We build closed cells that trim moulded plastic parts and cut textiles by CO2 laser. We want a six-axis laser cutting robot arm of our own, on a floor stand, to put in them.

1. Volume is 60 a year. Aim for a works cost of 45,000 euros each, without control cabinet and chiller.
2. Reach 1,811 mm from the base's turning axis to the wrist centre.
3. Carry 20 kg at the tool face, cutting head included, with 44 N m across the tool axis and 22 N m about it.
4. The three axes that place the head run at 150°/s or more, the three that aim it at 300°/s or more.
5. Turn 300° about the base, and tilt the head 100° either way from straight.
6. Parts lie 700 to 1,300 mm above the floor, about 1.2 m out.
7. Bring the light of a 100 W CO2 laser to the part. Its path is enclosed as far as the lens and kept free of fumes.
8. The beam must be blocked on the robot whenever the cell is not armed. The setter must see where it will land.
9. Cutting air is 3 bar, at most 100 litres a minute. The gap from nozzle to focus adjusts 2 mm either way.
10. The lens unit comes off without tools and goes back in line.
11. Our tools need a face with a 50 H7 bore, six M5 on a 64 mm circle and a 5 mm pin. Our existing stands take four M16 bolts on a 298 mm square.
12. The whole robot weighs at most 400 kg and is anchored within a 750 mm circle. The arm lifts off its stand on a two-leg sling.
13. It runs two shifts a day indoors, and is regreased without taking drives apart.

**Design reasoning**

**What the reach and the load ask**

1. **Links.** The shoulder axis stands 150 mm out from the turning axis. The upper arm is 790 mm. The wrist centre lies 835 mm along and 250 mm above the elbow axis, 871.6 mm in a straight line. 150 + 790 + 871.6 gives 1,811.6 mm. A 500 mm stand puts the shoulder 1,025 mm above the floor, in the middle of the work.

2. **The shoulder is the hard case.** I estimate the masses and levers at full stretch:
   - upper arm 40 kg at 0.40 m
   - elbow 45 kg at 0.85 m
   - laser and rear optics 20 kg at 0.95 m
   - forearm and wrist 25 kg at 1.45 m
   - load 20 kg at 1.89 m, which is as far past the wrist centre as 44 N m allows

   That is 147 kg m, or 1,440 N m. With a 5 kg cutting head it is 1,170 N m.

**Where the laser rides**

3. **On the elbow.** The source weighs 13.3 kg and is 638 mm long.
   - Held end-on at the tool face it makes 13.3 × 9.81 × 0.42 = 55 N m, over the 44 allowed. Laid across, it makes the head 638 mm wide, too bulky to reach into moulded parts.
   - On the floor, the beam would need more mirrors to pass the shoulder and elbow axes.
   - On the elbow it costs about 190 N m at the shoulder, and the beam only has to pass the wrist.

4. **The beam enters from behind.** The source fires rearward. Two 38 mm corner mirrors fold the beam down 205 mm and forward onto the forearm's own axis. J4 can then turn without any mirror.

**Getting light round a tilting wrist**

5. **A chain of square bends.** One mirror at the wrist centre, turning at half the tilt, fails near straight: for a 10° bend, a 25 mm mirror shows the beam only 25 × sin 5° = 2.2 mm. I use six 45° mirrors in knuckles joined by seven swivels. A 16 mm beam covers 22.6 mm of a 25 mm mirror.
   - Each swivel is a preloaded pair of 20 × 32 × 7 bearings on two equal ground spacers, so it has no play.
   - The chain has one spare freedom. Two long springs pull against each other to hold it.

6. **A one-sided wrist.** The wrist body hangs from one side on a 70 × 100 × 13 crossed roller bearing. This leaves the tool axis open behind the wrist centre, where the last tube enters. The flange is hollow, 50 mm.

**Six drives**

7. **Motor torque × ratio × efficiency gives the rated torque.**

| Axis | Working | Rated | Top speed |
|---|---|---|---|
| J1 | 12 × 120.5 × 0.8 | 1,157 N m | 195°/s |
| J2 | 12 × 135 × 0.85 | 1,377 N m | 175°/s |
| J3 | 4.8 × 135 × 0.85 | 551 N m | 180°/s |
| J4 | 1.6 × 64.75 × 0.7 | 73 N m | 360°/s |
| J5 | 1.6 × 70 × 0.7 | 78 N m | 360°/s |
| J6 | 1.1 × 52.5 × 0.65 | 38 N m | 550°/s |

   J1 to J3 use cycloidal reducers rated 1,176, 1,400 and 600 N m. J3 needs about 430 N m at full stretch. J5 carries its own 44 N m and four thirds of J6's 22, 73 in all.

8. **Hollow drives on the beam's axis.** A motor and reducer in line, as on J2 and J3, would fill J4's centre. A hypoid ring gear leaves room for the beam's liner and the wrist motors' leads. J4, J5 and J6 share one design of spur pair, 20 and 35 teeth, which serves the cost aim. The pairs run behind the pinions' bearings, where the hypoid gears' grease points don't serve them. So the drive housing, with J4's pair, and the gear case, where J5's and J6's pairs share one room, each have a grease nipple and a vent of their own.

9. **J4 bearings.** Forearm and load make about 280 N m. Over 36 mm between ring centres that is 7.8 kN a row, on bearings rated 22 kN.

**Castings and covers at 60 a year**

10. **Iron up to the shoulder, aluminium beyond.** In iron, the upper arm's casting would weigh about 2.7 times as much, and J2 has no torque to spare. The A356 arm is about 150 × 87 mm at its waist with 7 to 8 mm walls. As a plain box it sees 25 MPa at J2's peak of 3,305 N m; its openings and fatigue are still to be worked out. Twelve M10 screws hold it to the reducer, with a steel ring under their heads to spread the pull.

11. **Sand casting for the large hollow pieces.** Milling them from blocks would waste most of the metal. The castings need 1.5° of draft and 3 mm of stock on machined faces. The two covers are vacuum-formed from 3 mm ABS, because the cost aim can't carry injection moulds for 60 sets a year.

12. **A stop that can be renewed.** J1's peak of 2,777 N m puts 14.8 kN on the stop dog at 188 mm. With a 102 mm lever, its 28 mm shank, bored 13.5 mm for its screw, sees about 740 MPa, so hardened and tempered 42CrMo4 is needed. At this size it yields from 750 MPa, which leaves nothing for the screw's preload and the notch at the neck: a harder temper or a thicker shank must be settled before release. An overrun at speed bends the dog, which is then replaced.

**The cutting head**

13. **Lens.** A 127 mm lens focuses about 2 mm beyond the tip. Gas enters below it, so 3 bar presses it onto its seat with 185 N. Two toggle latches release the lower barrel, which returns to a 60 mm socket with 0.05 mm of play.

14. **Nozzle.** A 1.5 mm orifice passes about 83 litres a minute at 3 bar. Three set screws centre the cone on the beam. The tip screws 3 mm in or 4 mm out.

**Lines and bought parts**

15. **Two routes.** The arm's harness twists in a loop inside the base, rises through a 44 mm tube and runs inside the upper arm. Laser power, water and gas go up outside in one conduit, with a free loop for J1.

16. **Bought:** motors with brakes, reducers, hypoid and bevel gears, bearings, seals, source, expander, pointer, shutter, beam dump, mirrors, lens and connectors.

**Making**
- Sand-cast and machined: base, turret, upper arm, elbow, forearm, wrist housing.
- Milled from block: drive housing, gear case, wrist body, posts, knuckles, corner blocks.
- Turned: tubes, spigots, hubs, sleeves and the round parts of the head.
- Hobbed, case-hardened, and ground in the bore or on the bearing seat: spur gears.
- Laser-cut, some folded: plates, caps, brackets, motor box.
- Rolled and welded: stand.

**Assembly and service**
1. Join J1's reducer, turret and base, and set them on the stand.
2. Fit J1's and J2's motors, J2's reducer and the upper arm, then the elbow with its drive.
3. Build the wrist on the bench. Shims set the gear meshes.
4. Add the beam guide, gear case and motors, and bolt them to the forearm.
5. Draw the forearm into the elbow; fit the J4 drive, liner and rear plate.
6. Fit the covers, source and rear optics, then the springs and head. Align the mirrors from the source onward.
7. Regrease through the nipples and plugs, with that axis's vent open.

**Check against the brief**
- 1, cost: not costed; quotes for all parts must be summed against the 45,000 euros before release. Castings, formed covers and shared spur gears serve it.
- 2, reach: met, 1,811 mm.
- 3, load: J6's 38 N m meets the 22. J5's 78 against 73 isn't shown, since it rests on a guessed efficiency; under 73 / 112 = 0.65, J5 needs a higher ratio. The hypoid and bevel gears are to be tested. Holding 20 kg at full stretch is met by estimate: it takes at most 1,440 / 135 = 10.7 of the J2 motor's 12 N m, since friction helps to hold. Lifting there is missed: it takes 1,440 against 1,377 N m rated. The motor's peak covers only short moves, and the brake is there for stops. The reducer then runs 3% over its rating, and its life is to be tested. J2 needs a larger motor and reducer, or less mass beyond the shoulder. Cutting with a 5 kg head has margin, at 1,170 N m.
- 4, speed: met for each axis alone by motor speed; with full load to be tested. J6's motor must also follow J5: with J5 at 300°/s, J6 keeps only 171°/s in the worse direction. Both at 300°/s would take 6,125 rpm from a 5,000 rpm motor. Whether the brief means both at once is to be asked of the buyer; if so, J6 needs a lower ratio.
- 5, range: met, 340° and 115° each way. The guide and its springs set the tilt limit.
- 6, height: met. With the nozzle plumb, the wrist centre is 1.05 to 1.25 m from the shoulder, which reaches 1.66 m.
- 7, beam: 100 W source, enclosed path and purge air are provided; sealing to be tested. Eight mirrors at 99% each would pass 92%, less what the expander, combiner and lens take, and all need alignment and cleaning.
- 8, blocking and sight: a spring-closed shutter with a 100 W dump, and a red pointer; to be tested.
- 9, air and focus: adjustment met; 83 litres a minute calculated, to be tested.
- 10, lens unit: met, with two hand latches and 0.05 mm of play in the socket.
- 11, faces: met, with a 50 H7 bore, six M5 on 64 mm and a 5 mm pin, and four M16 bolts on a 298 mm square.
- 12, mass and footing: met by estimate, 250 kg arm + 25 kg laser and head + 80 kg stand = 355 of 400 kg, on a 640 mm foot. The arm's share is still to be summed from its parts. Without the stand, 275 kg hangs on two eyes rated 400 kg each on a slant; the lift is to be tested.
- 13, duty: regreasing met, with a way in and a vent for the gears of every axis, the spur pairs of J4 to J6 included; life to be worked out for two shifts a day, then tested.
- Open limits: with the head plumb, the gas tube holds J4 within 90° and J6 within 140°. The buyer has yet to say whether the work fits within that; if not, the tube needs another route past J4 and a rotary joint at J6. The guide's free swing is to be tested.

design.py (build123d, millimetres) builds the pieces and their assembly, and ends with product, the parts list, where each made piece names the folder of its shop programs. Its other words: bodies: what moves as one, the first standing still; joins: how the copies of a body hold; joints: a tree, each at 0 in the pose drawn; loops: pins that close a linkage; couples: gears, screws, belts and cables; springs: their two ends; cables: drawn only; order: each copy with the way it comes from, and how far; show: about six seconds of the product at work; stands: false if it is held, hung or bolted down; mounted: what a wall, door or bench holds; yearly: how many are made in a year; spec: the ratings, loads, sizes and flows of such a product; drives: what moves each axis; tools: tool points with their payload. Part 1 of 6:

FILE: design.py
"""Six-axis hollow-wrist arm with a CO2 laser on its elbow. Each link is drawn in its own frame, in which the arm reaches toward -x and the upper arm lies on the +y side."""
import math
from bisect import bisect
from functools import cache
from itertools import accumulate
from typing import NamedTuple

from build123d import *


# ---- axes
SHOULDER_OUT, SHOULDER_UP, UPPER_ARM, ELBOW_UP, FOREARM_LENGTH, FLANGE_FACE = 150, 525, 790, 250, 835, 100
YAW, LEAN, DIP, TILT = 6, 38.5, 29.5, 61.5
STOCK, DRAFT = 3, 1.5  # machining stock and draft of the sand castings

# ---- pedestal
PEDESTAL_D, PEDESTAL_TOP, SHELL_D = 484, 24, 476
PEDESTAL_H, PEDESTAL_WALL, PEDESTAL_FOOT_D, PEDESTAL_FOOT, PEDESTAL_HOLE = 500, 6, 640, 15, 220
ANCHORS, ANCHOR_CIRCLE, ANCHOR_HOLE = 8, 580, 22
CONDUIT_ANCHORS, CONDUIT_ANCHOR_Y, CONDUIT_ANCHOR_TURN = (22, -22), 226, -20  # two clips on the pedestal hold the fixed end of the conduit's J1 loop

# ---- base
BASE_SQUARE, BASE_PITCH, BASE_FOOT, BASE_PAD, BASE_TOP_D, BASE_H = 343, 298, 22, 112, 300, 238
BASE_WALL, BASE_CEILING, BASE_BORE = 10, 212, 50
PLUG_FACE, PLUG_BOX_W, PLUG_BOX_H = 168, 190, 192
PLUG_WINDOW, PLUG_PLATE, PLUG_PLATE_Z, PLUG_PLATE_T = (132, 122), (172, 160), 104, 4
PLUG_AT, PLUG_HOLES = [(-33, 134), (26, 134)], (50, 32)  # power and signal: neither plug fits the other's socket
BATTERY_AT, BATTERY_BOX, AIR_INLET, EARTH_AT = (26, 74), (60, 60, 62), (-45, 70), (-60, 12)
STOP_BLOCK, STOP_BLOCK_Z, STOP_SLOT = (30, 44, 32), 214, 4  # the block is keyed into the base
DOG_X, DOG_SEAT, DOG_D, DOG_L = -188, 400, 32, 195
DOG_SOCKET, DOG_SHANK, DOG_NECK = 77, 28, 10  # the shank bears the drive's peak torque; in an overrun at speed it bends at its neck, well before the iron is overstrained, and is then renewed
DRAIN_TURN, DRAIN_Z, DRAIN_FACE, DRAIN_WELL = 80, 223, 150, 48  # the J1 grease leaves under the reducer
CLAMP_TURN, CLAMP_R, CLAMP_L, GUARD_BORE = -80, 124, 16, 40  # the harness is clamped under the base's ceiling, and twists with J1 in the loop from there to the turret
HARNESS_ROWS, HARNESS_APART, HARNESS_ROLL = {14: 7, 9: -11}, 8, 57  # two cables of each size, and where they lie in the bundle

# ---- turret
TURRET_UNDER, TURRET_DECK, TURRET_D, DRUM_D, DRUM_FACE = 295, 376, 262, 256, 44
SHOULDER_RIM = [(-243, 472, 30), (-168, 366, 25), (92, 366, 25), (92, 622, 30), (55, 655, 25), (-52, 655, 25), (-78, 626, 25), (-205, 626, 30), (-243, 582, 30)]
TURRET_RIM = [*SHOULDER_RIM[:3], (92, 626, 16), *SHOULDER_RIM[-2:]]  # the cover's hump stands above it
SHOULDER_CROWN = [(-176, 422, 25), (-164, 400, 10), (48, 400, 16), (48, 570, 16), (34, 586, 14), (-50, 586, 25), (-72, 585, 25), (-160, 585, 14), (-176, 568, 16)]
SHOULDER_SEAM, SHOULDER_BREAK, SHOULDER_FACE = -50, -232, -264
COVER_WALL, LIP, LIP_WALL, SEAM_GAP = 3, 16, 7, 0.5
COVER_GAP, COVER_PAD = 2, 12  # foam washers fill the gap between a cover and its raw cast lip
COVER_DRAFT = 3  # a formed cover shrinks onto its tool
TURRET_COLUMN = [(-256, 480, 10), (-216, 380, 20), (-214, 319, 6), (-172, 319, 10), (-122, 298, 10), (-46, 298, 6), (-46, 480, 10)]
TURRET_CHIN = [(-88, 315, 10), (88, 315, 10), (88, 372, 4), (-88, 372, 4)]
CHIN_BOLTS, CHIN_NIPPLE, J2_LUG_FACE = [(-62, 334), (62, 334)], (12, 340), 71
CHIN_FACE, J1_MOTOR_SEAT, J2_MOTOR_SEAT = -186, 382, -22
EYE_AT, EYE_SEAT = (-212, 14), 644
REAR_EYE_AT, REAR_EYE_SEAT = (88, 68), 375
CHAMBER_D, CHAMBER_TOP, PINION_WELL, PINION_FLOOR = 192, 350, 66, 324
J1_MODULE, J1_TEETH, J1_GEAR_Z, J1_GEAR_W = 2, (27, 91), 327, 20
J1_MOTOR_Y, J1_SEAT_END = -J1_MODULE * sum(J1_TEETH) / 2, -51
CABLE_TUBE_BORE, TUBE_FLANGE, INPUT_FLANGE_D, J1_VENT, J2_NIPPLE = 44, 6, 112, (74, 42), (-175, 449)
REAR_LUG, REAR_LUG_FACE = [(-18, 350, 6), (64, 350, 6), (64, 422, 6), (4, 444, 4), (4, 410, 4), (-18, 410, 4)], 92  # its top is square to the buffer, one degree past the end of J2's range
HARNESS_WAY, HARNESS_WAY_END, HARNESS_WINDOW = (-30, 38, TURRET_DECK, 452, 8), 44, (-34, 34, TURRET_DECK + 16, 470, 14)
HARNESS_CLIP, HARNESS_CLIP_TILT, LEAD_CLIP, GEAR_FLOAT = (74, 392), 20, (19, 500), 1

# ---- upper arm: rows along the arm (station, width from and to, inner and outer face)
ARM_MID, ARM_J2_FACE, ARM_INNER, ARM_OUTER, ARM_WALL, ARM_FLANGE = 168, 76, 120, 216, 7, 22
ARM_ROWS = [(-122, -122, 122, 100, 213), (15, -120, 120, 100, 213), (90, -105, 105, 103, 213), (170, -86, 86, 112, 212), (250, -75, 75, 119, 210), (430, -75, 75, 121, 208),
            (610, -77, 77, 123, 208), (700, -86, 86, 126, 211), (780, -96, 96, 128, 213), (886, -96, 96, 128, 213)]
ARM_HOLES, ARM_HOLE_D = (258, 428, 598), 34
BUFFER_AT, BUFFER_SEAT, BUFFER_D, BUFFER_L = (31, 188), 102, 48, 46
J3_RANGE, J3_BUFFER_R, J3_BUFFER_SEAT, J3_LUG = (-112, 86), 128, 112, (140, 24, 86)  # a lug's reach, thickness and height
CONDUIT_D, SLEEVE_D, CLIP_X, CLIP_STATIONS = 42.5, 34.5, -28, (229, 555)
CAP_D, CAP_T, CAP_OPENING, CAP_HOLE = (192, 166), 3, (162, 136), 44
PRESSURE_RINGS, PRESSURE_RING_T = ((158, 120), (132, 98)), 5  # steel under the heads of the J2 and J3 output screws
VENT_R, VENT_PIPES, VENT_PIPE_D = 38, (125, 80), 13  # the J2 and J3 grease leaves through the caps

# ---- elbow
J4_FRONT, J4_REAR, J4_BARREL_D, J4_TOP, SADDLE = -212, -70, 176, 356, 130
ELBOW_RIM = [(-84, -132, 34), (82, -132, 34), (82, 68, 25), (54, 106, 20), (-24, 106, 20), (-84, 40, 20)]
ELBOW_CROWN = [(-62, -110, 22), (60, -110, 22), (60, 52, 16), (40, 80, 12), (2, 80, 12), (-62, 4, 14)]
ELBOW_SEAM, ELBOW_BREAK, ELBOW_FACE, ELBOW_DRUM_D, ELBOW_DRUM_FACE, J3_MOTOR_SEAT = -70, -168, -181, 204, 92, 30
DRIVE_SEAT, DRIVE_HOUSING = 137, (-205, -96, -108, -1)
J4_PINION = (-128, -34)
J4_BEARINGS, J4_CHAMBER_D, GEAR_COVER_D, GEAR_COVER_X, GEAR_COVER_T = (-200, -164), 144, 148, -112, 9
J4_SLEEVE_D, J4_LAND_D, J4_GREASE_X = 136, 118, -169  # the boring head ends at 100 mm, so both seats are ground in one steel sleeve
LEAD_ROOM_D, LEAD_ROOM_X, REAR_PILOT = 151, -100, 3  # wider than the gear cover's seat, so that its O-ring clears the leads' hole
J3_NIPPLE, J3_POCKET, SLEEVE_CLIP, STANDOFF = (-22, -67), -6, (-197, 120), (4, 8, 30, 7)
NECK_FAR, NECK_CLIP, ELBOW_EYE_SEAT, ELBOW_EYE_Y = 60, (-138, 145), 99, 25
MOTOR_BOX, MOTOR_BOX_T, BOX_BEND, BOX_FLOOR_END, BOX_ROOF_END, BOX_TAB_TOP = (-192, -62, -186, -4, -57, 92), 1.5, 1.5, -90, -104, 124
BOX_FOOT, BOX_FOOT_W, BOX_FOOT_SEAT, BOX_SPACER = (-35, -70), 24, -82, (10, 5, 5.3)
LEAD_HOLE, LEAD_PLATE, LEAD_FACE, LEAD_PLATE_T, GLAND_THREAD = (-87, 196), (-103, -71, 160, 230), -86, 5, 20
OIL_PLUG, OIL_BOSS_FACE, FILLER, FILLER_SEAT, PLUG_THREAD = (-162, 290), -92, (-128, 234), -83, 16
EE_PLUG, EE_THREAD, AIR_FITTING, AIR_THREAD = (-86, 50), 20, (-90, -16), 12
SPARE_MOUNTS, SPARE_SEAT, FIXTURE_HOLES = [(-72, 94), (-72, 114)], -65, [(-130, 282, -84), (-9, 120, -66)]  # a fixture hole's place, and the face that it is drilled from

# ---- forearm: rows along the forearm (station, height from and to, near and far side)
FOREARM_ROWS = [(-618, -73, 73, -66, 128), (-540, -76, 76, -67, 128), (-460, -77, 77, -68, 126), (-390, -76, 76, -68, 112), (-320, -74, 74, -68, 90), (-260, -70, 70, -68, 73), (-209, -67, 67, -67, 67)]
FOREARM_FULL = [7, 7, 7, 5.5, 3.6, 2.5, 2]  # the far side squares off round the wrist motors
FOREARM_FRONT, FOREARM_ROOT, FOREARM_TAIL, FOREARM_FLAT, FOREARM_WALL, FOREARM_BORE = -608, -214, -148, -61, 6, 54
TAIL_BORE = 58
GEAR_CASE_L, GEAR_CASE_PLATE = 44, 8
HATCH_SCREWS, HATCH_FACE = [(-566, 36), (-470, 36)], 77
HATCH, HATCH_LAP, HATCH_T = (-556, -480, 12, 60), (18, 8), 2  # above and below the wrist motors' plugs

# ---- wrist, about the wrist centre
WRIST_R, WRIST_HALF, WRIST_NEAR, WRIST_FAR, WRIST_PARTING, WRIST_FLANGE_Y, WRIST_PAD = 72, 72, 70, 149, 112, 24, 62
WRIST_REAR = FOREARM_LENGTH + FOREARM_FRONT - GEAR_CASE_L
WRIST_CAVITY_D, J5_BEARING_Y = 120, 76
WRIST_PINIONS, WRIST_MOTOR_Z, WRIST_PINION_FRONT = [(109.5, 24), (113.5, -24)], 31, 64
BEARING_PLATE = [(80.5, -40, 12), (101, -62, 8), (122, -62, 8), (142.5, -30, 12), (142.5, 30, 12), (122, 62, 8), (101, 62, 8), (80.5, 40, 12)]
BEARING_PLATE_T, BEARING_PLATE_ROOM = 5.6, 0.9  # it is screwed to the wrist housing, and stands clear of the gear case
BODY_D, BODY_NEAR, BODY_FAR, BODY_ROOF, BODY_SHOULDER, BODY_FACE = 134, 26, 58, 35, 50, 74
J6_BEARING_Z, RETAINER_T, FLANGE_D, FLANGE_BACK, FLANGE_BORE = 61, 5, 110, 81, 50
SPUR_MODULE, SPUR_TEETH, SPUR_W, SPUR_HUB = 1.25, (20, 35), 10, 8
SPUR_CENTRES = SPUR_MODULE * sum(SPUR_TEETH) / 2
BEVEL_MODULE, BEVEL_TEETH, BEVEL_W, BACKLASH = 2.5, (40, 30), 9, 0.12
J4_HYPOID, WRIST_HYPOID, HYPOID_D, HYPOID_HEAD = 37, 40, 90, 8
WHEEL_SEAT, WHEEL_KEY, BEVEL_SEAT, BEVEL_KEY = (14, 5), (12, 28), (28, 8), (35.5, 53.5)  # shaft and key, and where the key lies
J3_LEAD_HOLE = (-34, -42)
LEAD_SLEEVE, LEAD_SLEEVE_FLANGE, LEAD_SLEEVE_END = (53, 50), (100, 3), -232  # it stands still in the J4 bore, and carries the wrist motors' leads beside the liner
LEAD_R, LEAD_SPREAD, LEAD_CLAMPS, LEAD_CLAMP_TURNS = 20.5, 20, (-123, -486), (290, 900)  # one clamp in the sleeve, one on the liner
LEAD_COIL_R, LEAD_COIL_STEPS = 38, 24  # between the clamps the leads wind round the liner in one open coil
BEVEL_ROOM_D, BEVEL_FLOOR, BEVEL_BORE, ROOF_T, CAP_PILOT, BEVEL_PORT_Y = 105.2, 29, 82, 5.5, 34, 42
ROOF_FLAT, ROOF_FLAT_TURN = 45, 45  # the guide passes this flat when the tool is folded right back

# ---- laser, on the elbow
BEAM_Z, MIRROR_X = 455, 444
SOURCE_X, SOURCE_Z, SOURCE_LID, SOURCE_END = (-452, 152), (408, 531), 488, 34
SOURCE_Y, LID_T = (-85, 52), 3  # the beam leaves off centre, so that the far side clears the upper arm
CRADLE_X, CRADLE_T, CRADLE_WINDOWS = (-450, 390), 12, [(-380, -280), (-262, -162)]
CRADLE_Y = (SOURCE_Y[0], 50)
FRONT_POSTS, FRONT_POST, REAR_POSTS, REAR_POST_T, POST_FOOT = (-130, -92), (32, 76), (-12, 26), 30, 13
POST_BULGE, POST_WINDOWS = 42, [(158, 212), (292, 368)]
SHIELD_X, SHIELD_TOP, SHIELD_T, SOURCE_SPARE = (-408, 8), 513, 2, (27, 423)
SOURCE_FOOT, SOURCE_FOOT_HOLE = (-452, -412, 408, 428), (-430, 420)
OPTICS_X, OPTICS_W, OPTICS_TOP = (296, 392), 84, 500
OUTPUT_TUBE_D, DROP_TUBE_D, RETURN_TUBE_D, RETURN_TUBE_WALL, BEAM_BORE = 55, 55, 45, 3, 24
CORNER, CORNER_LEG, CORNER_SOCKET, CORNER_MIRROR, MIRROR_GAP = 58, 48, 14, (38, 4), 2
LINER_D, LINER_BORE, LINER_START, LINER_STEP, LINER_END = 32, 26, -594, -130, -65  # the step lies far from the rear bearing, in which the liner floats
BEAM_SOCKET, RETURN_START, RETURN_FLOAT, POST_BORE = 44, -63, 1, 47  # the return tube is located by its turned ends, and the posts' set screws only steady it
EXPANDER, SOURCE_NOSE, POINTER_PORT = (32, 70), 20, 30
SHUTTER_PORT, APERTURE, DUMP = 18, 12, (16, 30)  # the shutter's mirror covers the aperture, and throws the beam down into the dump
HOSE_CLIPS, SOURCE_CLIP, POWER_INLET = [(-390, 450), (-320, 450)], (110, 450), (-260, 466)  # on the source's far side
BREAKOUT_AT, BREAKOUT_TILT, BREAKOUT_Y, BREAKOUT_W, BREAKOUT_T, BREAKOUT_BEND, BREAKOUT_FOOT = (-60, 443), 15, 240, 66, 6, 9, 72  # the conduit ends outside the upper arm's plane
STAR_THREAD, STAR_R = 50, 14.5
STAR = {"48 V": (14, None), "water out": (12, 125), "water in": (12, 65), "gas": (6, 20), "interlock": (6, 170), "fire": (6, 203), "shutter": (4, 240), "purge": (6, 272), "pointer": (4, 320)}  # each line's size, and its place round the middle
TUBE_COLLAR_L, WATER_THREAD, WATER_TUBE, CONDUIT_THREAD = 50, 16, 12, 32

# ---- articulated beam guide: six square bends, seven swivels
KNUCKLE, KNUCKLE_IN, KNUCKLE_OUT, KNUCKLE_BORE, KNUCKLE_MIRROR = 36, 36, 24, 16, (25, 3)
GUIDE_START, GUIDE_SHORT, GUIDE_LONG, GUIDE_CRANK = -642, 61, 131, 95
GUIDE_TURN = -57
SPIGOT_THREAD, SPIGOT_NOSE, SWIVEL_TOP, COLLAR_AT = 22, 8, 15, 40
SPIGOT_SHOULDER, KNUCKLE_HOLE = 26, 46
SWIVEL_SPACER, SWIVEL_NUT, SWIVEL_THREAD, SWIVEL_PITCH, NUT_ROOM = 4, (24, 3), 19, 0.5, (25, 4.5)
MITRE_RELIEF, SPIGOT_SLOT = 0.3, (3, 1)  # each mirror is bonded in its cap, which four screws tilt on an O-ring
J5_RANGE = (-115, 115)  # the head stays 5 mm or more from the guide and its springs
BRACKET_X, BRACKET_W, BRACKET_T, BRACKET_REACH, BRACKET_TOE = 135, 34, 10, (188, 146), 96

# ---- cutting head, along the tool axis from the wrist centre
ADAPTER_D, ADAPTER_END, LOCK_D, LOCK_END, BARREL_D, BARREL_SEAM, BARREL_END = 88, 128, 98, 149, 77, 192, 317
CONE_D, CONE_ROOT, CONE_END, TIP_END, ORIFICE = 60, 333, 381, 405, 1.5
BARREL_THREAD, LENS, LENS_SEAT, GAS_PORT = 76, (28, 3), 278, 296  # the lens's focus lies 2 mm beyond the tip
BARREL_START, BARREL_SOCKET, LENS_THREAD, CONE_THREAD, TIP_THREAD = 115, (60, 14), 32, 36, 10
LENS_RING_T, TIP_FLATS = 8, 13
CENTRING_SOCKET, CENTRING_END, CENTRING_PLAY, DOVETAIL, SET_SCREW_POINT = (40, 322), 330, 1, 15, 3.1  # three set screws centre the cone on the beam, and draw it up by its dovetail
TIP_STUD = (370, 388)  # the tip screws 3 mm in or 4 mm out to set the focus, and a nut locks it
LATCH_TURN, HOOK_X, BARREL_TAPER = 25, -13, 302


class Motor(NamedTuple):
    """An AC servo motor with brake and absolute encoder, on its standard square flange."""
    flange: float
    pilot: float
    circle: float
    screw: float
    shaft: float
    reach: float
    key: float
    length: float


class Reducer(NamedTuple):
    """A two-stage cycloidal reducer; z = 0 is the face that its case is bolted to, and the output lies toward +z."""
    case: float
    thick: float
    spigot: float
    back: float
    carrier: float
    face: float
    bore: float


class Spring(NamedTuple):
    wire: float
    outer: float
    coils: int
    free: float
    fitted: float


MAIN_MOTOR, J3_MOTOR = Motor(130, 110, 145, 8, 22, 55, 6, 228), Motor(100, 95, 115, 8, 19, 45, 6, 190)
J4_MOTOR, WRIST_MOTOR = Motor(60, 50, 70, 5, 11, 30, 4, 144), Motor(60, 50, 70, 5, 11, 30, 4, 132)  # J5 has the larger one too, since it also bears J6's torque
J1_REDUCER = Reducer(250, 54, 204, 10, 176, 61, 72)
J2_REDUCER, J3_REDUCER = Reducer(244, 22, 182, 46, 170, 36, 38), Reducer(190, 20, 152, 42, 140, 32, 34)
PILOT = 4  # how deep a reducer's output is spigoted into its link
J1_GEAR_BEARING, J4_BEARING, CROSSED_ROLLER, PINION_BEARING = (60, 78, 10), (100, 125, 13), (70, 100, 13), (17, 40, 13.25)  # bore, outside, width
CROSS_BEARING, LINER_BEARING, SWIVEL_BEARING = (30, 47, 12), (30, 42, 7), (20, 32, 7)
SWIVEL_L, J4_LAND = 2 * SWIVEL_BEARING[2] + SWIVEL_SPACER, J4_BEARINGS[1] - J4_BEARINGS[0] - J4_BEARING[2]
J4_JOURNAL, J4_SEAT = J4_BEARING[0] + 0.01, J4_BEARING[1] + 0.01  # thin rings take their seats' form, so both fits are light
J1_SEAL, J4_FRONT_SEAL, J4_REAR_SEAL, WRIST_SEAL, BEAM_SEAL = (50, 68, 8), (110, 130, 12), (64, 80, 8), (80, 90, 5), (30, 50, 7)
SHIM, NIP, SQUEEZE = 0.5, 0.2, 0.2  # shims are picked to set each mesh; a bearing stands proud under its retainer; an O-ring gives a fifth of its cord
PORT_THREAD, P_CLIP, SMALL_CLIP = 10, (35, 15, 20.3, 27, 2.2), (18, 15, 11.8, 19, 2.2)  # a clip's bore, band, height of its middle, reach to its screw, and grip
WIDE_CLIP = (CONDUIT_D, 15, 24, 31, 2.2)

# metric threads: pitch, clearance hole, counterbore, cap head, hexagon key
METRIC = {2.5: (0.45, 2.9, 5, 4.5, 2), 3: (0.5, 3.4, 6, 5.5, 2.5), 4: (0.7, 4.5, 8, 7, 3), 5: (0.8, 5.5, 10, 8.5, 4), 6: (1, 6.6, 11, 10, 5), 8: (1.25, 9, 14.5, 13, 6),
          10: (1.5, 11, 17.5, 16, 8), 12: (1.75, 13.5, 20, 18, 10), 16: (2, 18, 32, 24, 14)}

KEYWAYS = {4: (2.5, 1.8), 5: (3, 2.3), 6: (3.5, 2.8), 8: (4, 3.3)}  # DIN 6885: depth in the shaft and in the hub
MOTOR_PLATE, MOTOR_PILOT, PLAY = {8: 14, 5: 7}, 3, 0.05  # a motor's flange by its screws; the play of a slip fit

# ---- the links' frames
BASE = Pos(0, 0, PEDESTAL_H) * Rot(0, 0, YAW)
TURRET = Pos(0, 0, PEDESTAL_H)
J2_AT = (-SHOULDER_OUT, SHOULDER_UP)
ARM = TURRET * Pos(-SHOULDER_OUT, 0, SHOULDER_UP) * Rot(0, -LEAN, 0)
ELBOW = ARM * Pos(0, 0, UPPER_ARM) * Rot(0, LEAN - DIP, 0)
FOREARM = ELBOW * Pos(0, 0, ELBOW_UP)
WRIST = FOREARM * Pos(-FOREARM_LENGTH, 0, 0)
TOOL = WRIST * Rot(0, -90 - TILT, 0)  # z runs from the wrist centre to the nozzle
WAYS = {"+X": (1, 0, 0), "-X": (-1, 0, 0), "+Y": (0, 1, 0), "-Y": (0, -1, 0), "+Z": (0, 0, 1), "-Z": (0, 0, -1)}


def spot(way, level, point=(0, 0)):
    """A place on the face at level that looks that way; point is (y, z) on an X face, (x, z) on a Y face and (x, y) on a Z face."""
    at = list(point)
    at.insert("XYZ".index(way[1]), level)
    return Plane(at, x_dir=(0, 1, 0) if way[1] == "X" else (1, 0, 0), z_dir=WAYS[way]).location


def spots(way, level, points):
    return [spot(way, level, point) for point in points]


def polar(radius, angle, centre=(0, 0)):
    return centre[0] + radius * math.cos(math.radians(angle)), centre[1] + radius * math.sin(math.radians(angle))


def circle(count, across, start=0, centre=(0, 0)):
    return [polar(across / 2, start + 360 * k / count, centre) for k in range(count)]


def grid(us, vs):
    return [(u, v) for u in us for v in vs]


def box_outline(u0, u1, v0, v1, radius=0):
    return [(u0, v0, radius), (u1, v0, radius), (u1, v1, radius), (u0, v1, radius)]


def inset(outline, by):
    """An outline of (u, v, corner radius), counter-clockwise, moved inward."""
    moved = []
    for before, here, after in zip([outline[-1], *outline], outline, [*outline[1:], outline[0]]):
        a, b = (Vector(*here[:2]) - Vector(*before[:2])).normalized(), (Vector(*after[:2]) - Vector(*here[:2])).normalized()
        shift = Vector(-a.Y - b.Y, a.X + b.X) * (by / (1 + a.dot(b)))
        moved.append((here[0] + shift.X, here[1] + shift.Y, here[2] and max(here[2] - math.copysign(1, a.cross(b).Z) * by, 2)))
    return moved


def journal_for(bearing):
    """The shaft that a bearing is pressed on."""
    return round(bearing[0] + (0.01 if bearing[0] < 50 else 0.02), 2)


def glue_bore(bearing):
    """The seat that a bearing is bonded in with retaining compound."""
    return round(bearing[1] + 0.04, 2)


def gland(o_ring):
    return round((1 - SQUEEZE) * o_ring[1], 2)


def lip_outline(rim, seam, out=0):
    """The cast lip that a cover slips over, so far out from the seam."""
    return inset(rim, COVER_WALL + COVER_GAP - seam * math.tan(math.radians(DRAFT)) + out * math.tan(math.radians(COVER_DRAFT)))


def lip_spots(rim, seam, sides):
    """Places on the lip's sides, each as (number of the side, share of its length)."""
    level, found = seam - LIP / 2, []
    corners = [Vector(u, level, v) for u, v, _ in lip_outline(rim, seam, LIP / 2)]
    for side, share in sides:
        a, b = corners[side], corners[(side + 1) % len(corners)]
        outward = (b - a).normalized().cross(Vector(0, -1, 0)) - Vector(0, math.tan(math.radians(COVER_DRAFT)), 0)
        found.append(Plane(a + (b - a) * share, x_dir=b - a, z_dir=outward).location)
    return found


def toward(at, target, turn=0):
    """The place at, turned about its z until x points at target."""
    seen = (at.inverse() * target).position
    return at * Rot(0, 0, math.degrees(math.atan2(seen.Y, seen.X)) + turn)


def square_to(axis, vector, reach):
    """A unit vector square to axis whose product with vector is reach."""
    flat = vector - axis * vector.dot(axis)
    along = reach / flat.length
    return flat.normalized() * along + axis.cross(flat.normalized()) * math.sqrt(1 - along ** 2)


def guide_frames():
    """The six knuckles of the beam guide: each takes the beam along its z and sends it on along its x."""
    tool = (FOREARM.inverse() * TOOL * Pos(0, 0, 1)).position - (FOREARM.inverse() * TOOL).position
    first, last = Vector(GUIDE_START, 0, 0), Vector(-FOREARM_LENGTH, 0, 0) - tool * GUIDE_CRANK
    ways, low, high = [Vector(-1, 0, 0), Vector(0, -1, 0).rotate(Axis((0, 0, 0), (-1, 0, 0)), GUIDE_TURN)], -64, -40
    for _ in range(40):  # the second swivel is turned until the fifth bend is square too
        turn = (low + high) / 2
        long = ways[0].rotate(Axis((0, 0, 0), ways[1]), turn)
        third = first + ways[1] * GUIDE_SHORT + long * GUIDE_LONG
        inward = square_to(tool, last - third, ((last - third).length ** 2 - GUIDE_LONG ** 2) / (2 * GUIDE_SHORT))
        span = last - inward * GUIDE_SHORT - third
        across = square_to(long, span, GUIDE_SHORT)
        rising = (span - across * GUIDE_SHORT).normalized()
        low, high = (turn, high) if rising.dot(inward) > 0 else (low, turn)
    ways += [long, across, rising, inward, tool]
    centres = accumulate([first, *(way * length for way, length in zip(ways[1:], [GUIDE_SHORT, GUIDE_LONG] * 2 + [GUIDE_SHORT]))])
    return [FOREARM * Plane(centre, x_dir=out, z_dir=into).location for centre, into, out in zip(centres, ways, ways[1:])]


SHOULDER_FORM = (SHOULDER_RIM, SHOULDER_CROWN, SHOULDER_SEAM - SEAM_GAP, SHOULDER_BREAK, SHOULDER_FACE)
ELBOW_FORM = (ELBOW_RIM, ELBOW_CROWN, ELBOW_SEAM - SEAM_GAP, ELBOW_BREAK, ELBOW_FACE)

# ---- where the drives sit, in their links' frames
J1_UNIT, J2_UNIT, J3_UNIT = spot("-Z", TURRET_UNDER), spot("+Y", DRUM_FACE, J2_AT), spot("+Y", ELBOW_DRUM_FACE)
J2_OUTPUT, J3_OUTPUT = spot("+Y", DRUM_FACE), spot("+Y", ELBOW_DRUM_FACE, (0, UPPER_ARM))  # the same two, seen from the upper arm
J1_MOTOR_AT = spot("-Z", J1_MOTOR_SEAT, (0, J1_MOTOR_Y)) * Rot(0, 0, 90)  # a motor's plugs lie on its +x side
J2_MOTOR_AT, J3_MOTOR_AT = spot("+Y", J2_MOTOR_SEAT, J2_AT) * Rot(0, 0, 90), spot("+Y", J3_MOTOR_SEAT) * Rot(0, 0, 90)
J1_ROTOR_AT = toward(J1_MOTOR_AT, Pos(0, 0, 0))
CENTRE_GEAR_AT = Pos(0, 0, J1_GEAR_Z) * Rot(0, 0, 90)
J4_MOTOR_XY, J4_MOTOR_SEAT = polar(SPUR_CENTRES, 225, J4_PINION), DRIVE_SEAT - GEAR_CASE_L
WRIST_MOTORS = [(y - math.sqrt(SPUR_CENTRES ** 2 - (WRIST_MOTOR_Z - abs(z)) ** 2), math.copysign(WRIST_MOTOR_Z, z)) for y, z in WRIST_PINIONS]
SMALL_MOTORS = {"J4": ELBOW * spot("+Z", J4_MOTOR_SEAT, J4_MOTOR_XY) * Rot(0, 0, -90),
                **{axis: FOREARM * spot("-X", FOREARM_FRONT, at) * Rot(0, 0, 180) for axis, at in zip(("J5", "J6"), WRIST_MOTORS)}}
PINION_LINES = {"J4": ELBOW * spot("+Z", J4_MOTOR_SEAT, J4_PINION), **{axis: FOREARM * spot("-X", FOREARM_FRONT, at) for axis, at in zip(("J5", "J6"), WRIST_PINIONS)}}
SMALL_ROTORS = {axis: toward(SMALL_MOTORS[axis], PINION_LINES[axis]) for axis in SMALL_MOTORS}
PINIONS = {axis: toward(PINION_LINES[axis], SMALL_MOTORS[axis], 180) for axis in SMALL_MOTORS}
SPUR_Z, NUT_Z, NUT_T, NUT_THREAD, NUT_PITCH, NUT_BORE = 11, 33, 6, 42, 1.5, 33  # along a pinion shaft, from its motor's face
PINION_NECK = {"J4": 67, **dict.fromkeys(("J5", "J6"), WRIST_REAR + GEAR_CASE_L - WRIST_PINION_FRONT - PINION_BEARING[2])}  # where its front bearing starts
PINION_TAIL = {"J4": NUT_Z + NUT_T, **dict.fromkeys(("J5", "J6"), GEAR_CASE_L + SHIM)}  # and its rear bearing
PINION_HEAD, SPUR_END = {"J4": (93, 113), "J5": (183, 201)}, SPUR_Z + SPUR_HUB + SPUR_W
CARRIER_D, CARRIER_FLANGE, CARRIER_END = 50, (56, 5), 82.5
J5_RING_Y = J5_BEARING_Y + CROSSED_ROLLER[2]
J5_GEAR_Y = J5_RING_Y + SHIM
J6_RING_Y = sum(y for y, _ in WRIST_PINIONS) - J5_GEAR_Y
J4_RING_X = J4_BEARINGS[1] + J4_BEARING[2]
J4_GEAR_X, J6_GEAR_Z, HUB_TOP = J4_RING_X + SHIM, J6_BEARING_Z - SHIM, J5_RING_Y + 2
HUB_START, HUB_FLANGE_END, BEVEL_FACE, BEVEL_HUB_D, END_WASHER = 54, 68, 35, 46, (36, 5)
TWO_KEYS = [Rot(0, 0, turn) for turn in (0, 180)]
J5_AXIS = TOOL * Plane((0, 0, 0), x_dir=(0, 0, 1), z_dir=(0, 1, 0)).location
DOWEL, DRIVE_DOWEL, CASE_DOWELS, FOREARM_DOWELS = (6, 16), (-168, -76), [(70, -61), (70, 61)], [(135, 0), (-34, 40)]
MAIN_DOWEL, TOOL_DOWEL, TOOL_CIRCLE = (8, 20), (5, 12), 64
CASE_CIRCLES, OUTPUT_CIRCLES = {J1_REDUCER: 228, J2_REDUCER: 218, J3_REDUCER: 172}, {J1_REDUCER: 142, J2_REDUCER: 140, J3_REDUCER: 114}  # each has its screws and one dowel
CASE_PINS = {unit: Pos(across / 2, 0, 0) for unit, across in CASE_CIRCLES.items()}
OUTPUT_PINS = {unit: Pos(across / 2, 0, unit.face) * Rot(180, 0, 0) for unit, across in OUTPUT_CIRCLES.items()}
BASE_PINS, TOOL_PIN = spots("+Z", 0, [(BASE_PITCH / 2, 110), (-BASE_PITCH / 2, -110)]), spot("+Z", FLANGE_FACE, polar(TOOL_CIRCLE / 2, 15))
# A pair of drill points at each joint
ZERO_MARKS = {"Base": [spot("+Z", BASE_H, (0, TURRET_D / 2 + 4))], "Turret": [spot("+Y", TURRET_D / 2, (0, TURRET_UNDER + 8)), spot("-X", J2_AT[0] - DRUM_D / 2 + 1, (DRUM_FACE - 8, SHOULDER_UP))],
              "Upper arm": [spot("-X", -116, (110, 0)), spot("+X", 95, (150, UPPER_ARM))], "Elbow housing": [spot("+X", 100, (ELBOW_DRUM_FACE - 8, 0)), spot("+Y", J4_BARREL_D / 2, (J4_FRONT + 6, ELBOW_UP))],
              "Forearm": [spot("+Y", 68, (FOREARM_ROOT - 8, 0))], "Wrist housing": [spot("+Z", WRIST_R - 1, (0, WRIST_NEAR + 6))],
              "Wrist body": spots("+X", BODY_D / 2, [(BODY_FAR - 6, 0), (0, BODY_FACE - 6)]), "Flange": [spot("+X", FLANGE_D / 2, (0, FLANGE_BACK + 6))]}
BUFFERS = [spot("-Y", BUFFER_SEAT, BUFFER_AT), spot("-Y", J3_BUFFER_SEAT, (0, UPPER_ARM - J3_BUFFER_R))]
LUG_LEAD = math.degrees(math.asin((BUFFER_D + J3_LUG[1]) / 2 / J3_BUFFER_R)) + 1  # the buffer meets a lug one degree past each end of J3's range
J3_LUGS = [LEAN - DIP - 90 - end - way * LUG_LEAD for end, way in zip(J3_RANGE, (-1, 1))]
HATCHES = [spot("+Z", HATCH_FACE, (0, HATCH_SCREWS[0][1])), spot("-Z", -HATCH_FACE, (0, HATCH_SCREWS[0][1]))]
CAPS = spots("+Y", ARM_OUTER, [(0, 0), (0, UPPER_ARM)])
REAR_PLATE, LINER_BUSH = spot("+X", J4_REAR, (0, ELBOW_UP)), spot("+X", FOREARM_FRONT)
EE_AT, AIR_AT = spots("-Y", MOTOR_BOX[2], [EE_PLUG, AIR_FITTING])
STANDOFFS = spots("-Z", -REAR_PILOT, circle(3, 132, 60))  # on the rear plate: they keep the gear cover on its shoulder
CLIPS, SLEEVE_CLIPS = spots("+Y", ARM_OUTER, [(CLIP_X, z) for z in CLIP_STATIONS]), [spot("+Y", DRIVE_HOUSING[3], SLEEVE_CLIP) * Rot(0, 0, -70), spot("+Y", NECK_FAR, NECK_CLIP)]
PEDESTAL_CLIPS = [Rot(0, 0, CONDUIT_ANCHOR_TURN) * at * Rot(0, 0, -90) for at in spots("+Z", 0, grid(CONDUIT_ANCHORS, (CONDUIT_ANCHOR_Y,)))]
CLAMP_CLIP = Rot(0, 0, CLAMP_TURN) * spot("-Z", BASE_CEILING - STOCK, (CLAMP_R, 0))
CABLE_CLAMP = CLAMP_CLIP * spot("+Y", -CLAMP_L / 2, (-WIDE_CLIP[3], WIDE_CLIP[2])) * Rot(0, 0, HARNESS_ROLL)
GUARDS = [spot("-Z", BASE_CEILING - TUBE_FLANGE), spot("+Z", TURRET_DECK + 2)]
LEAD_SLEEVE_AT = spot("+X", GEAR_COVER_X + GEAR_COVER_T, (0, ELBOW_UP))
LEAD_CLAMPS_AT = [spot("+X", x) * Rot(0, 0, turn) for x, turn in zip(LEAD_CLAMPS, LEAD_CLAMP_TURNS)]
EYES, ELBOW_EYE = [spot("+Z", EYE_SEAT, EYE_AT), spot("+Z", REAR_EYE_SEAT, REAR_EYE_AT) * Rot(0, 0, 90)], spot("+X", ELBOW_EYE_SEAT, (ELBOW_EYE_Y, 0))
HARNESS_CLIP_AT = spot("-X", REAR_LUG[0][0] + HARNESS_CLIP[0] * math.tan(math.radians(DRAFT)), HARNESS_CLIP) * Rot(0, DRAFT, 0) * Rot(0, 0, 90 + HARNESS_CLIP_TILT)
LEAD_CLIP_AT, HOSE_CLIPS_AT = spot("-Y", 0, LEAD_CLIP), [at * Rot(0, 0, -90) for at in spots("+Y", SOURCE_Y[1], HOSE_CLIPS)]
SOURCE_CLIP_AT = spot("+Y", SOURCE_Y[1], SOURCE_CLIP) * Rot(0, 0, 90)
EARTH, BOX_FOOT_AT = spot("+X", PLUG_FACE, EARTH_AT), spot("-X", BOX_FOOT_SEAT, BOX_FOOT)
NIPPLES = [spot("-Y", CHIN_FACE + 1, CHIN_NIPPLE), spot("-Y", J2_MOTOR_SEAT - STOCK, J2_NIPPLE), spot("-Y", J3_POCKET, J3_NIPPLE)]  # grease goes in at these, with the vent of that axis open
TURRET_VENT, J1_DRAIN = spot("+Z", TURRET_DECK - 1, J1_VENT), Rot(0, 0, DRAIN_TURN) * spot("+X", DRAIN_FACE, (0, DRAIN_Z))
WRIST_PORTS = [spot(way, sign * (WRIST_R - 1), (0, WRIST_PARTING)) for way, sign in (("+Z", 1), ("-Z", -1))]  # the hypoids' room and the bevels' room each have one to fill and one to vent
BODY_PORTS = [spot(way, sign * (BODY_D / 2 - 1), (BEVEL_PORT_Y, 0)) for way, sign in (("+X", 1), ("-X", -1))]
ARM_VENTS = [spot("+Y", face + ARM_FLANGE, (0, z)) for face, z in ((ARM_J2_FACE, -VENT_R), (ARM_INNER, UPPER_ARM + VENT_R))]
ARM_FLANGES = [spot("+Y", face + ARM_FLANGE, (0, z)) for face, z in ((ARM_J2_FACE, 0), (ARM_INNER, UPPER_ARM))]
J4_PORTS = [spot("-Y", OIL_BOSS_FACE, OIL_PLUG), spot("-Y", FILLER_SEAT, FILLER)]
DRIVE_PORTS = spots("-X", DRIVE_HOUSING[0], [(-56, 118), (-32, 118)])  # a nipple and a vent for J4's spur pair
CASE_PORTS = [spot(way, sign * WRIST_HALF, (FOREARM_FRONT - 26, WRIST_PARTING)) for way, sign in (("+Z", 1), ("-Z", -1))]  # and for those of J5 and J6, which share one room

# ---- O-rings: bore and cord. Motor flanges and the faces of the gear cases and the wrist body take flange sealant
CASE_RINGS = {J1_REDUCER: (199, 3), J2_REDUCER: (177, 3), J3_REDUCER: (147, 3)}
BASE_RING, ARM_RING, TUBE_RING, GEAR_COVER_RING, WRIST_COVER_RING, J6_RING = (110, 2), (90, 2), (47.5, 1.5), (144, 2), (120, 2), (101, 1.5)
MIRROR_RING, CORNER_RING, LENS_SEAL, CONE_RING, CENTRING_RING = (25, 1), (39, 2.5), (28, 1.5), (34, 1.5), (25, 1.5)
TUBE_RING_Z = BASE_CEILING + 10
LEAD_GLAND = spot("-Y", LEAD_FACE - LEAD_PLATE_T, LEAD_HOLE) * Rot(0, 0, -90)

# ---- where the optics sit
MITRE = Plane((0, 0, 0), x_dir=(1, 0, 1), z_dir=(-1, 0, 1)).location  # a knuckle's mirror face
CORNERS = [ELBOW * Plane((MIRROR_X, 0, BEAM_Z), x_dir=(0, 0, -1), z_dir=(1, 0, 0)).location, ELBOW * Plane((MIRROR_X, 0, ELBOW_UP), x_dir=(-1, 0, 0), z_dir=(0, 0, -1)).location]
ADJUSTERS = [polar(26, angle) for angle in (60, 212, 328)]  # they stand round the seal, so that it presses against all three
MIRROR_PLATE_T, ADJUSTER_GRIP, SPRING_SEAT, ADJUSTER_PITCH = 16, 12, 5, 0.5
CAP_GAP, CAP_TOP = gland(MIRROR_RING) - MITRE_RELIEF, 5.5  # a mirror cap's two faces, over its mirror's
KNUCKLES = guide_frames()
GUIDE = [f"guide link {k + 1}" for k in range(6)]
CHAIN, SPIGOT_KINDS = ["forearm", *GUIDE, "wrist"], {"Short spigot": (0, 1, 3, 5), "Guide tube": (2, 4), "Last tube": (6,)}
SPIGOTS = [FOREARM * spot("-X", GUIDE_START + KNUCKLE_IN + 1), *(knuckle * spot("+X", KNUCKLE_OUT) for knuckle in KNUCKLES)]
SPIGOT_LENGTHS = [1, *(span - KNUCKLE_IN - KNUCKLE_OUT for span in [GUIDE_SHORT, GUIDE_LONG] * 2 + [GUIDE_SHORT]), GUIDE_CRANK - KNUCKLE_OUT + SWIVEL_TOP]
SWIVELS = [spigot * Pos(0, 0, length) for spigot, length in zip(SPIGOTS, SPIGOT_LENGTHS)]
BRACKET_TIPS = [(BRACKET_X - 10, way * (reach - 9)) for way, reach in zip((1, -1), BRACKET_REACH)]
BRACKET_ANCHORS = [WRIST * spot("-Y", WRIST_PAD - BRACKET_T, tip) for tip in BRACKET_TIPS]
COLLAR_D, COLLAR_T, GUIDE_TUBE_D, ANCHOR_EYE, ANCHOR_STUD, HOOK = 39, 9, 27, 7, 6.5, 3.3
COLLAR = toward(SPIGOTS[2] * Pos(0, 0, COLLAR_AT), BRACKET_ANCHORS[0])
COLLAR_ANCHORS = [COLLAR * Rot(0, 0, turn) * spot("+X", GUIDE_TUBE_D / 2 + ANCHOR_STUD, (0, COLLAR_T / 2)) for turn in (0, 180)]  # their tips clamp the collar
SPRING_ENDS = [[(anchor * Pos(0, 0, ANCHOR_EYE)).position for anchor in pair] for pair in zip(BRACKET_ANCHORS, COLLAR_ANCHORS)]
CRADLE_Z, OPTICS_MID = SOURCE_Z[0] - CRADLE_T, sum(OPTICS_X) / 2 + 4
SHUTTER_X = OPTICS_MID - 26
NECK_R, CENTRING_Z = CENTRING_SOCKET[0] / 2 - CENTRING_PLAY, CENTRING_SOCKET[1] + 3.5
BEAM_SPIGOT = BEAM_SOCKET - PLAY
NECK_TOUCH = NECK_R - (CENTRING_Z - SET_SCREW_POINT / 2 - CENTRING_SOCKET[1] - 1) * math.tan(math.radians(DOVETAIL))  # where the rim of a set screw's flat point meets the dovetail
LATCH_FLAT = BARREL_D / 2 - 2
LATCHES = [Rot(0, 0, LATCH_TURN + turn) * Plane((LATCH_FLAT, 0, BARREL_SEAM), x_dir=(0, 0, 1), z_dir=(1, 0, 0)).location for turn in (0, 180)]
GAS_ELBOW = spot("-X", 1 - BARREL_D / 2, (0, GAS_PORT))
WATER_UNIONS, SOURCE_PLUGS = spots("-X", SOURCE_X[0] - SOURCE_END, [(-48, 470), (-16, 440)]), spots("-X", SOURCE_X[0], [(-56, 514), (-16, 508)])
CONDUIT_GLAND = spot("+Y", SOURCE_Y[1], POWER_INLET)
BREAKOUT = spot("+Y", SOURCE_Y[1], BREAKOUT_AT) * Rot(0, 0, BREAKOUT_TILT)  # the bracket's heel: its foot lies toward -x, and its leg stands along z
HOLDER = BREAKOUT * spot("+X", 0, (0, BREAKOUT_Y - SOURCE_Y[1]))
STAR_HOLES = {line: (across, (0, 0) if turn is None else polar(STAR_R, turn)) for line, (across, turn) in STAR.items()}
LID_ROOM, END_ROOM = [(SOURCE_Y[0] + inward, SOURCE_Y[1] - inward) for inward in (LID_T + 2.5, 12)]
LID_SCREWS = grid((SOURCE_X[0] + 13, SOURCE_X[0] + 41, 60, 115, SOURCE_X[1] - 9), (SOURCE_LID + 7,)) + grid((SOURCE_X[0] + 13, -200, -175, SOURCE_X[1] - 9), (SOURCE_Z[1] - 11,))
FRONT_POST_AT, REAR_POST_AT = [Pos(x, 0, J4_TOP) for x in FRONT_POSTS], [Pos(x, 0, 0) for x in REAR_POSTS]
OUTPUT_TUBE, DROP_TUBE, TUBE_COLLAR = spot("+X", SOURCE_X[1], (0, BEAM_Z)), spot("-Z", BEAM_Z - CORNER_LEG, (MIRROR_X, 0)), spot("-X", MIRROR_X - CORNER_LEG, (0, ELBOW_UP))
POINTER, SHUTTER = spot("-Y", -OPTICS_W / 2, (OPTICS_MID, BEAM_Z)), spot("+Y", OPTICS_W / 2, (SHUTTER_X, BEAM_Z))
DUMP_AT = spot("-Z", SOURCE_Z[0], (SHUTTER_X, 0))
PURGE_ELBOW = spot("+Y", OUTPUT_TUBE_D / 2 - 1, (OPTICS_X[0] - 24, BEAM_Z)) * Rot(0, 0, 90)  # dry air keeps the beam's way above the room's pressure
MIRROR_SPRING = Spring(0.8, 7, 4, 10, MIRROR_GAP + SPRING_SEAT)
GUIDE_SPRINGS = [Spring(1.4, 10, 88, 133, round((b - a).length - 2 * HOOK, 1)) for a, b in SPRING_ENDS]  # they pull against each other, and hold the guide's free swing at any roll of J4


class Screws(NamedTuple):
    """A pattern of screws on (body, frame); places lie on the tapped face and look toward the heads, which bear grip above it; washer is the share of the grip that lies loose under them."""
    on: list
    places: list
    size: float
    length: float
    grip: float
    kind: str = "ISO4762"
    washer: float = 0


ON_BASE, ON_TURRET, ON_ARM, ON_ELBOW = [("base", BASE)], [("turret", TURRET)], [("upper arm", ARM)], [("elbow", ELBOW)]
ON_FOREARM, ON_HOUSING, ON_BODY, ON_FLANGE = [("forearm", FOREARM)], [("forearm", WRIST)], [("wrist", TOOL)], [("flange", TOOL)]
SOURCE_SCREWS = ("Source screw", "Shield screw", "Source lid screw", "Source end screw", "Hose clip screw", "Breakout screw")
BUTTON, SUNK, GRUB = "ISO7380", "ISO10642", "ISO4026"
SCREWS = {
    "Base bolt": Screws(ON_BASE, spots("+Z", 0, circle(4, BASE_PITCH * math.sqrt(2), 45)), 16, 45, BASE_FOOT + 3, washer=3),
    "Earth screw": Screws(ON_BASE, [EARTH], 5, 8, 2, washer=2),
    "Pedestal clip screw": Screws(ON_BASE, PEDESTAL_CLIPS, 6, 12, WIDE_CLIP[4]),
    "Clamp clip screw": Screws(ON_BASE, [CLAMP_CLIP], 6, 12, WIDE_CLIP[4]),
    "J1 carrier screw": Screws(ON_BASE, spots("-Z", BASE_H - PILOT, circle(9, OUTPUT_CIRCLES[J1_REDUCER], 20)), 12, 40, BASE_H - PILOT - BASE_CEILING),
    "Cable tube screw": Screws(ON_BASE, spots("-Z", BASE_CEILING, circle(3, 70)), 5, 16, TUBE_FLANGE),
    "Plug plate screw": Screws(ON_BASE, spots("+X", PLUG_FACE, grid((-80, 80), (PLUG_PLATE_Z - 71, PLUG_PLATE_Z + 71))), 5, 10, PLUG_PLATE_T),
    "Battery box screw": Screws(ON_BASE, spots("+X", PLUG_FACE + PLUG_PLATE_T, grid((BATTERY_AT[0] - 37, BATTERY_AT[0] + 37), BATTERY_AT[1:])), 4, 8, 4, BUTTON),

    "Stop block screw": Screws(ON_BASE, spots("+X", PLUG_FACE - STOP_SLOT, grid((0,), (STOP_BLOCK_Z - 10, STOP_BLOCK_Z + 10))), 10, 40, STOP_BLOCK[2] - 11),
    "J1 case screw": Screws(ON_TURRET, spots("-Z", TURRET_UNDER, circle(12, CASE_CIRCLES[J1_REDUCER], 15)), 10, 45, 30),
    "Centre gear screw": Screws([("J1 centre gear", TURRET * CENTRE_GEAR_AT)], spots("+Z", 2, circle(6, 96)), 6, 20, 11),
    "J1 motor screw": Screws(ON_TURRET, spots("+Z", J1_MOTOR_SEAT, circle(4, MAIN_MOTOR.circle, 45, (0, J1_MOTOR_Y))), 8, 30, 14),
    "J2 motor screw": Screws(ON_TURRET, spots("-Y", J2_MOTOR_SEAT, circle(4, MAIN_MOTOR.circle, 45, J2_AT)), 8, 25, 14),
    "J2 case screw": Screws(ON_TURRET, spots("+Y", DRUM_FACE, circle(12, CASE_CIRCLES[J2_REDUCER], 15, J2_AT)), 10, 30, 11),
    "Shoulder cover screw": Screws(ON_TURRET, lip_spots(TURRET_RIM, SHOULDER_SEAM, [(5, 0.4), (0, 0.5), (2, 0.25), (2, 0.8)]), 4, 12, COVER_WALL + COVER_GAP, BUTTON),
    "Dog screw": Screws(ON_TURRET, spots("-Z", DOG_SEAT, [(DOG_X, 0)]), 12, 130, 114),
    "Harness clip screw": Screws(ON_TURRET, [HARNESS_CLIP_AT], 6, 12, P_CLIP[4]),
    "Lead clip screw": Screws(ON_TURRET, [LEAD_CLIP_AT], 6, 10, SMALL_CLIP[4]),
    "Lifting bolt": Screws(ON_TURRET, spots("-Y", CHIN_FACE + 1, CHIN_BOLTS), 12, 45, 26),
    "J2 output screw": Screws(ON_ARM, spots("+Y", ARM_J2_FACE + PILOT, circle(12, OUTPUT_CIRCLES[J2_REDUCER], 15)), 10, 40, ARM_FLANGE - PILOT + PRESSURE_RING_T, washer=PRESSURE_RING_T),
    "J3 output screw": Screws(ON_ARM, spots("+Y", ARM_INNER + PILOT, circle(12, OUTPUT_CIRCLES[J3_REDUCER], 15, (0, UPPER_ARM))), 8, 35, ARM_FLANGE - PILOT + PRESSURE_RING_T, washer=PRESSURE_RING_T),
    "Lower cap screw": Screws(ON_ARM, spots("+Y", ARM_OUTER, circle(4, CAP_D[0] - 15, 45)), 4, 10, CAP_T, BUTTON),
    "Upper cap screw": Screws(ON_ARM, spots("+Y", ARM_OUTER, circle(4, CAP_D[1] - 15, 45, (0, UPPER_ARM))), 4, 10, CAP_T, BUTTON),
    "Buffer screw": Screws(ON_ARM, BUFFERS, 12, 50, BUFFER_L - 14),
    "Conduit clip screw": Screws(ON_ARM, CLIPS, 6, 12, WIDE_CLIP[4]),
    "Sleeve clip screw": Screws(ON_ELBOW, SLEEVE_CLIPS[:1], 6, 12, P_CLIP[4]),
    "Neck clip screw": Screws(ON_ELBOW, SLEEVE_CLIPS[1:], 6, 12, P_CLIP[4]),
    "Eye plug": Screws(ON_ELBOW, [ELBOW_EYE], 10, 12, 0, GRUB),  # it keeps the lifting thread clean
    "J3 case screw": Screws(ON_ELBOW, spots("+Y", ELBOW_DRUM_FACE, circle(12, CASE_CIRCLES[J3_REDUCER], 15)), 8, 30, 11),
    "J3 motor screw": Screws(ON_ELBOW, spots("-Y", J3_MOTOR_SEAT, circle(4, J3_MOTOR.circle, 45)), 8, 25, 14),
    "Elbow cover screw": Screws(ON_ELBOW, lip_spots(ELBOW_RIM, ELBOW_SEAM, [(5, 0.74), (0, 0.5), (1, 0.25), (1, 0.8)]), 4, 12, COVER_WALL + COVER_GAP + 0.1, BUTTON),  # the formed wall is 0.1 thicker at its rim
    "Drive housing screw": Screws(ON_ELBOW, spots("-Z", DRIVE_SEAT, [(-189, -72), (-189, -12), (-163, -12), (-108, -72)]), 6, 50, GEAR_CASE_L - 7),
    "J4 motor screw": Screws(ON_ELBOW, spots("-Z", J4_MOTOR_SEAT, circle(4, J4_MOTOR.circle, 45, J4_MOTOR_XY)), 5, 16, 7),
    "Rear plate screw": Screws(ON_ELBOW, spots("+X", J4_REAR, circle(4, 161, 45, (0, ELBOW_UP))), 4, 16, 6),
    "Lead sleeve screw": Screws(ON_ELBOW, [LEAD_SLEEVE_AT * Pos(point) for point in circle(3, 91)], 3, 8, LEAD_SLEEVE_FLANGE[1], SUNK),
    "Lead plate screw": Screws(ON_ELBOW, spots("-Y", LEAD_FACE, [(-94, 222), (-80, 168)]), 4, 12, LEAD_PLATE_T),
    "Motor box screw": Screws(ON_ELBOW, spots("-Y", DRIVE_HOUSING[2], [(-170, 114), (-116, 114)]), 5, 10, MOTOR_BOX_T),
    "Box foot screw": Screws(ON_ELBOW, [BOX_FOOT_AT], 5, 16, BOX_SPACER[1] + MOTOR_BOX_T),
    "Front post screw": Screws(ON_ELBOW, spots("+Z", J4_TOP, grid(FRONT_POSTS, (-26, 26))), 8, 60, CRADLE_Z - J4_TOP + 3.5),
    "Rear post screw": Screws(ON_ELBOW, spots("+Z", SADDLE, grid(REAR_POSTS, (-53, 53))), 8, 30, POST_FOOT),
    "Cradle screw": Screws(ON_ELBOW, spots("+Z", CRADLE_Z, grid(REAR_POSTS, (-29, 29))), 8, 20, 3.5),
    "Source screw": Screws(ON_ELBOW, spots("-Z", SOURCE_Z[0], [(-400, -74), (120, -56), (120, 32)]), 8, 25, CRADLE_T),  # the driver passes the forearm's flat to the front one
    "Hose clip screw": Screws(ON_ELBOW, [*HOSE_CLIPS_AT, SOURCE_CLIP_AT], 6, 12, P_CLIP[4]),
    "Breakout screw": Screws(ON_ELBOW, [BREAKOUT * Pos(x, 0, 0) for x in (-37, -60)], 8, 16, BREAKOUT_T),
    "Optics block screw": Screws(ON_ELBOW, spots("-Z", SOURCE_Z[0], grid((OPTICS_X[0] + 12, OPTICS_X[1] - 14), (-32, 32))), 6, 20, CRADLE_T),
    "Shield screw": Screws(ON_ELBOW, spots("-Y", SOURCE_Y[0], grid((-390, -202, -10), (423,))), 5, 10, SHIELD_T, BUTTON),
    "Source lid screw": Screws(ON_ELBOW, [at for way, y in zip(("-Y", "+Y"), LID_ROOM) for at in spots(way, y, LID_SCREWS)], 4, 8, LID_T, BUTTON),
    "Source end screw": Screws(ON_ELBOW, [at for way, y in zip(("-Y", "+Y"), END_ROOM) for at in spots(way, y, grid((SOURCE_X[0] - 12,), (441, 469)))], 6, 16, 8),
    "Pointer screw": Screws(ON_ELBOW, spots("-Y", -OPTICS_W / 2, circle(4, 80, 45, (OPTICS_MID, BEAM_Z))), 4, 12, 5),
    "Shutter screw": Screws(ON_ELBOW, spots("+Y", OPTICS_W / 2, circle(2, 50, 90, (SHUTTER_X, BEAM_Z))), 4, 12, 4),
    "Post set screw": Screws(ON_ELBOW, [Pos(x, 0, ELBOW_UP) * Rot(turn, 0, 0) * spot("-Y", -RETURN_TUBE_D / 2 - 16) for x in REAR_POSTS for turn in (-12, 12, 168, 192)], 5, 16, 0, GRUB),
    "Collar set screw": Screws(ON_ELBOW, [Pos(MIRROR_X - CORNER_LEG - 28, 0, ELBOW_UP) * Rot(turn, 0, 0) * spot("-Y", -BEAM_SPIGOT / 2 - 5) for turn in (20, -70)], 5, 5, 0, GRUB),
    "Sight plug": Screws(ON_ELBOW, [Pos(MIRROR_X, 0, (BEAM_Z + ELBOW_UP) / 2) * Rot(0, 0, -40) * spot("-Y", 1 - DROP_TUBE_D / 2)], 8, 8, 0, GRUB),  # it shuts the hole through which a target is held into the pointer's beam
    "Blanking screw": Screws(ON_ELBOW, spots("-Y", SPARE_SEAT, SPARE_MOUNTS), 5, 8, 0),
    "Block set screw": Screws(ON_ELBOW, spots("+Z", BEAM_Z + BEAM_SPIGOT / 2 + 16, grid((OPTICS_X[0] + 7, OPTICS_X[1] - 7), (0,))), 5, 16, 0, GRUB),
    "Expander set screw": Screws(ON_ELBOW, spots("+Z", BEAM_Z + 16 + 10, [(SOURCE_X[1] + 60, 0)]), 5, 10, 0, GRUB),
    "Corner set screw": Screws([("elbow", corner) for corner in CORNERS], spots("-Y", -BEAM_SPIGOT / 2 - 6, [(0, 7 - CORNER_LEG), (CORNER_LEG - 7, 0)]), 5, 6, 0, GRUB),
    "J4 ring screw": Screws(ON_FOREARM, spots("+X", FOREARM_TAIL, circle(8, 80, 22.5)), 6, 20, 8 + SHIM),
    "Gear case screw": Screws(ON_FOREARM, spots("-X", FOREARM_FRONT, grid((33,), (-60, 60))), 8, 50, GEAR_CASE_L - 9),
    "Gear plate screw": Screws(ON_FOREARM, spots("-X", FOREARM_FRONT, [(-48, 0), (6, -59), (6, 59)]), 6, 20, GEAR_CASE_PLATE),
    "Far housing screw": Screws(ON_FOREARM, spots("+X", FOREARM_FRONT - GEAR_CASE_L, grid((139,), (-52, 52))), 8, 80, GEAR_CASE_L + 16),
    "Near housing screw": Screws(ON_FOREARM, spots("+X", FOREARM_FRONT - GEAR_CASE_L, grid((35,), (-34, 34))), 8, 50, GEAR_CASE_L - 9),
    "Wrist motor screw": Screws(ON_FOREARM, spots("+X", FOREARM_FRONT, [p for at in WRIST_MOTORS for p in circle(4, WRIST_MOTOR.circle, 45, at)]), 5, 16, 7),
    "Liner bush screw": Screws(ON_FOREARM, spots("+X", FOREARM_FRONT, circle(3, 57, 60)), 4, 12, 6),
    "Hatch screw": Screws(ON_FOREARM, [hatch * Pos(x, 0, 0) for hatch in HATCHES for x, _ in HATCH_SCREWS], 4, 8, HATCH_T, BUTTON),
    "J5 retainer screw": Screws(ON_HOUSING, spots("+Y", J5_RING_Y - NIP, circle(8, 109, 22.5)), 4, 12, 4 + NIP),
    "Bearing plate screw": Screws(ON_HOUSING, spots("+X", WRIST_REAR, [(88, 0), (111.5, -54), (135, 0), (111.5, 54)]), 5, 16, BEARING_PLATE_T, SUNK),
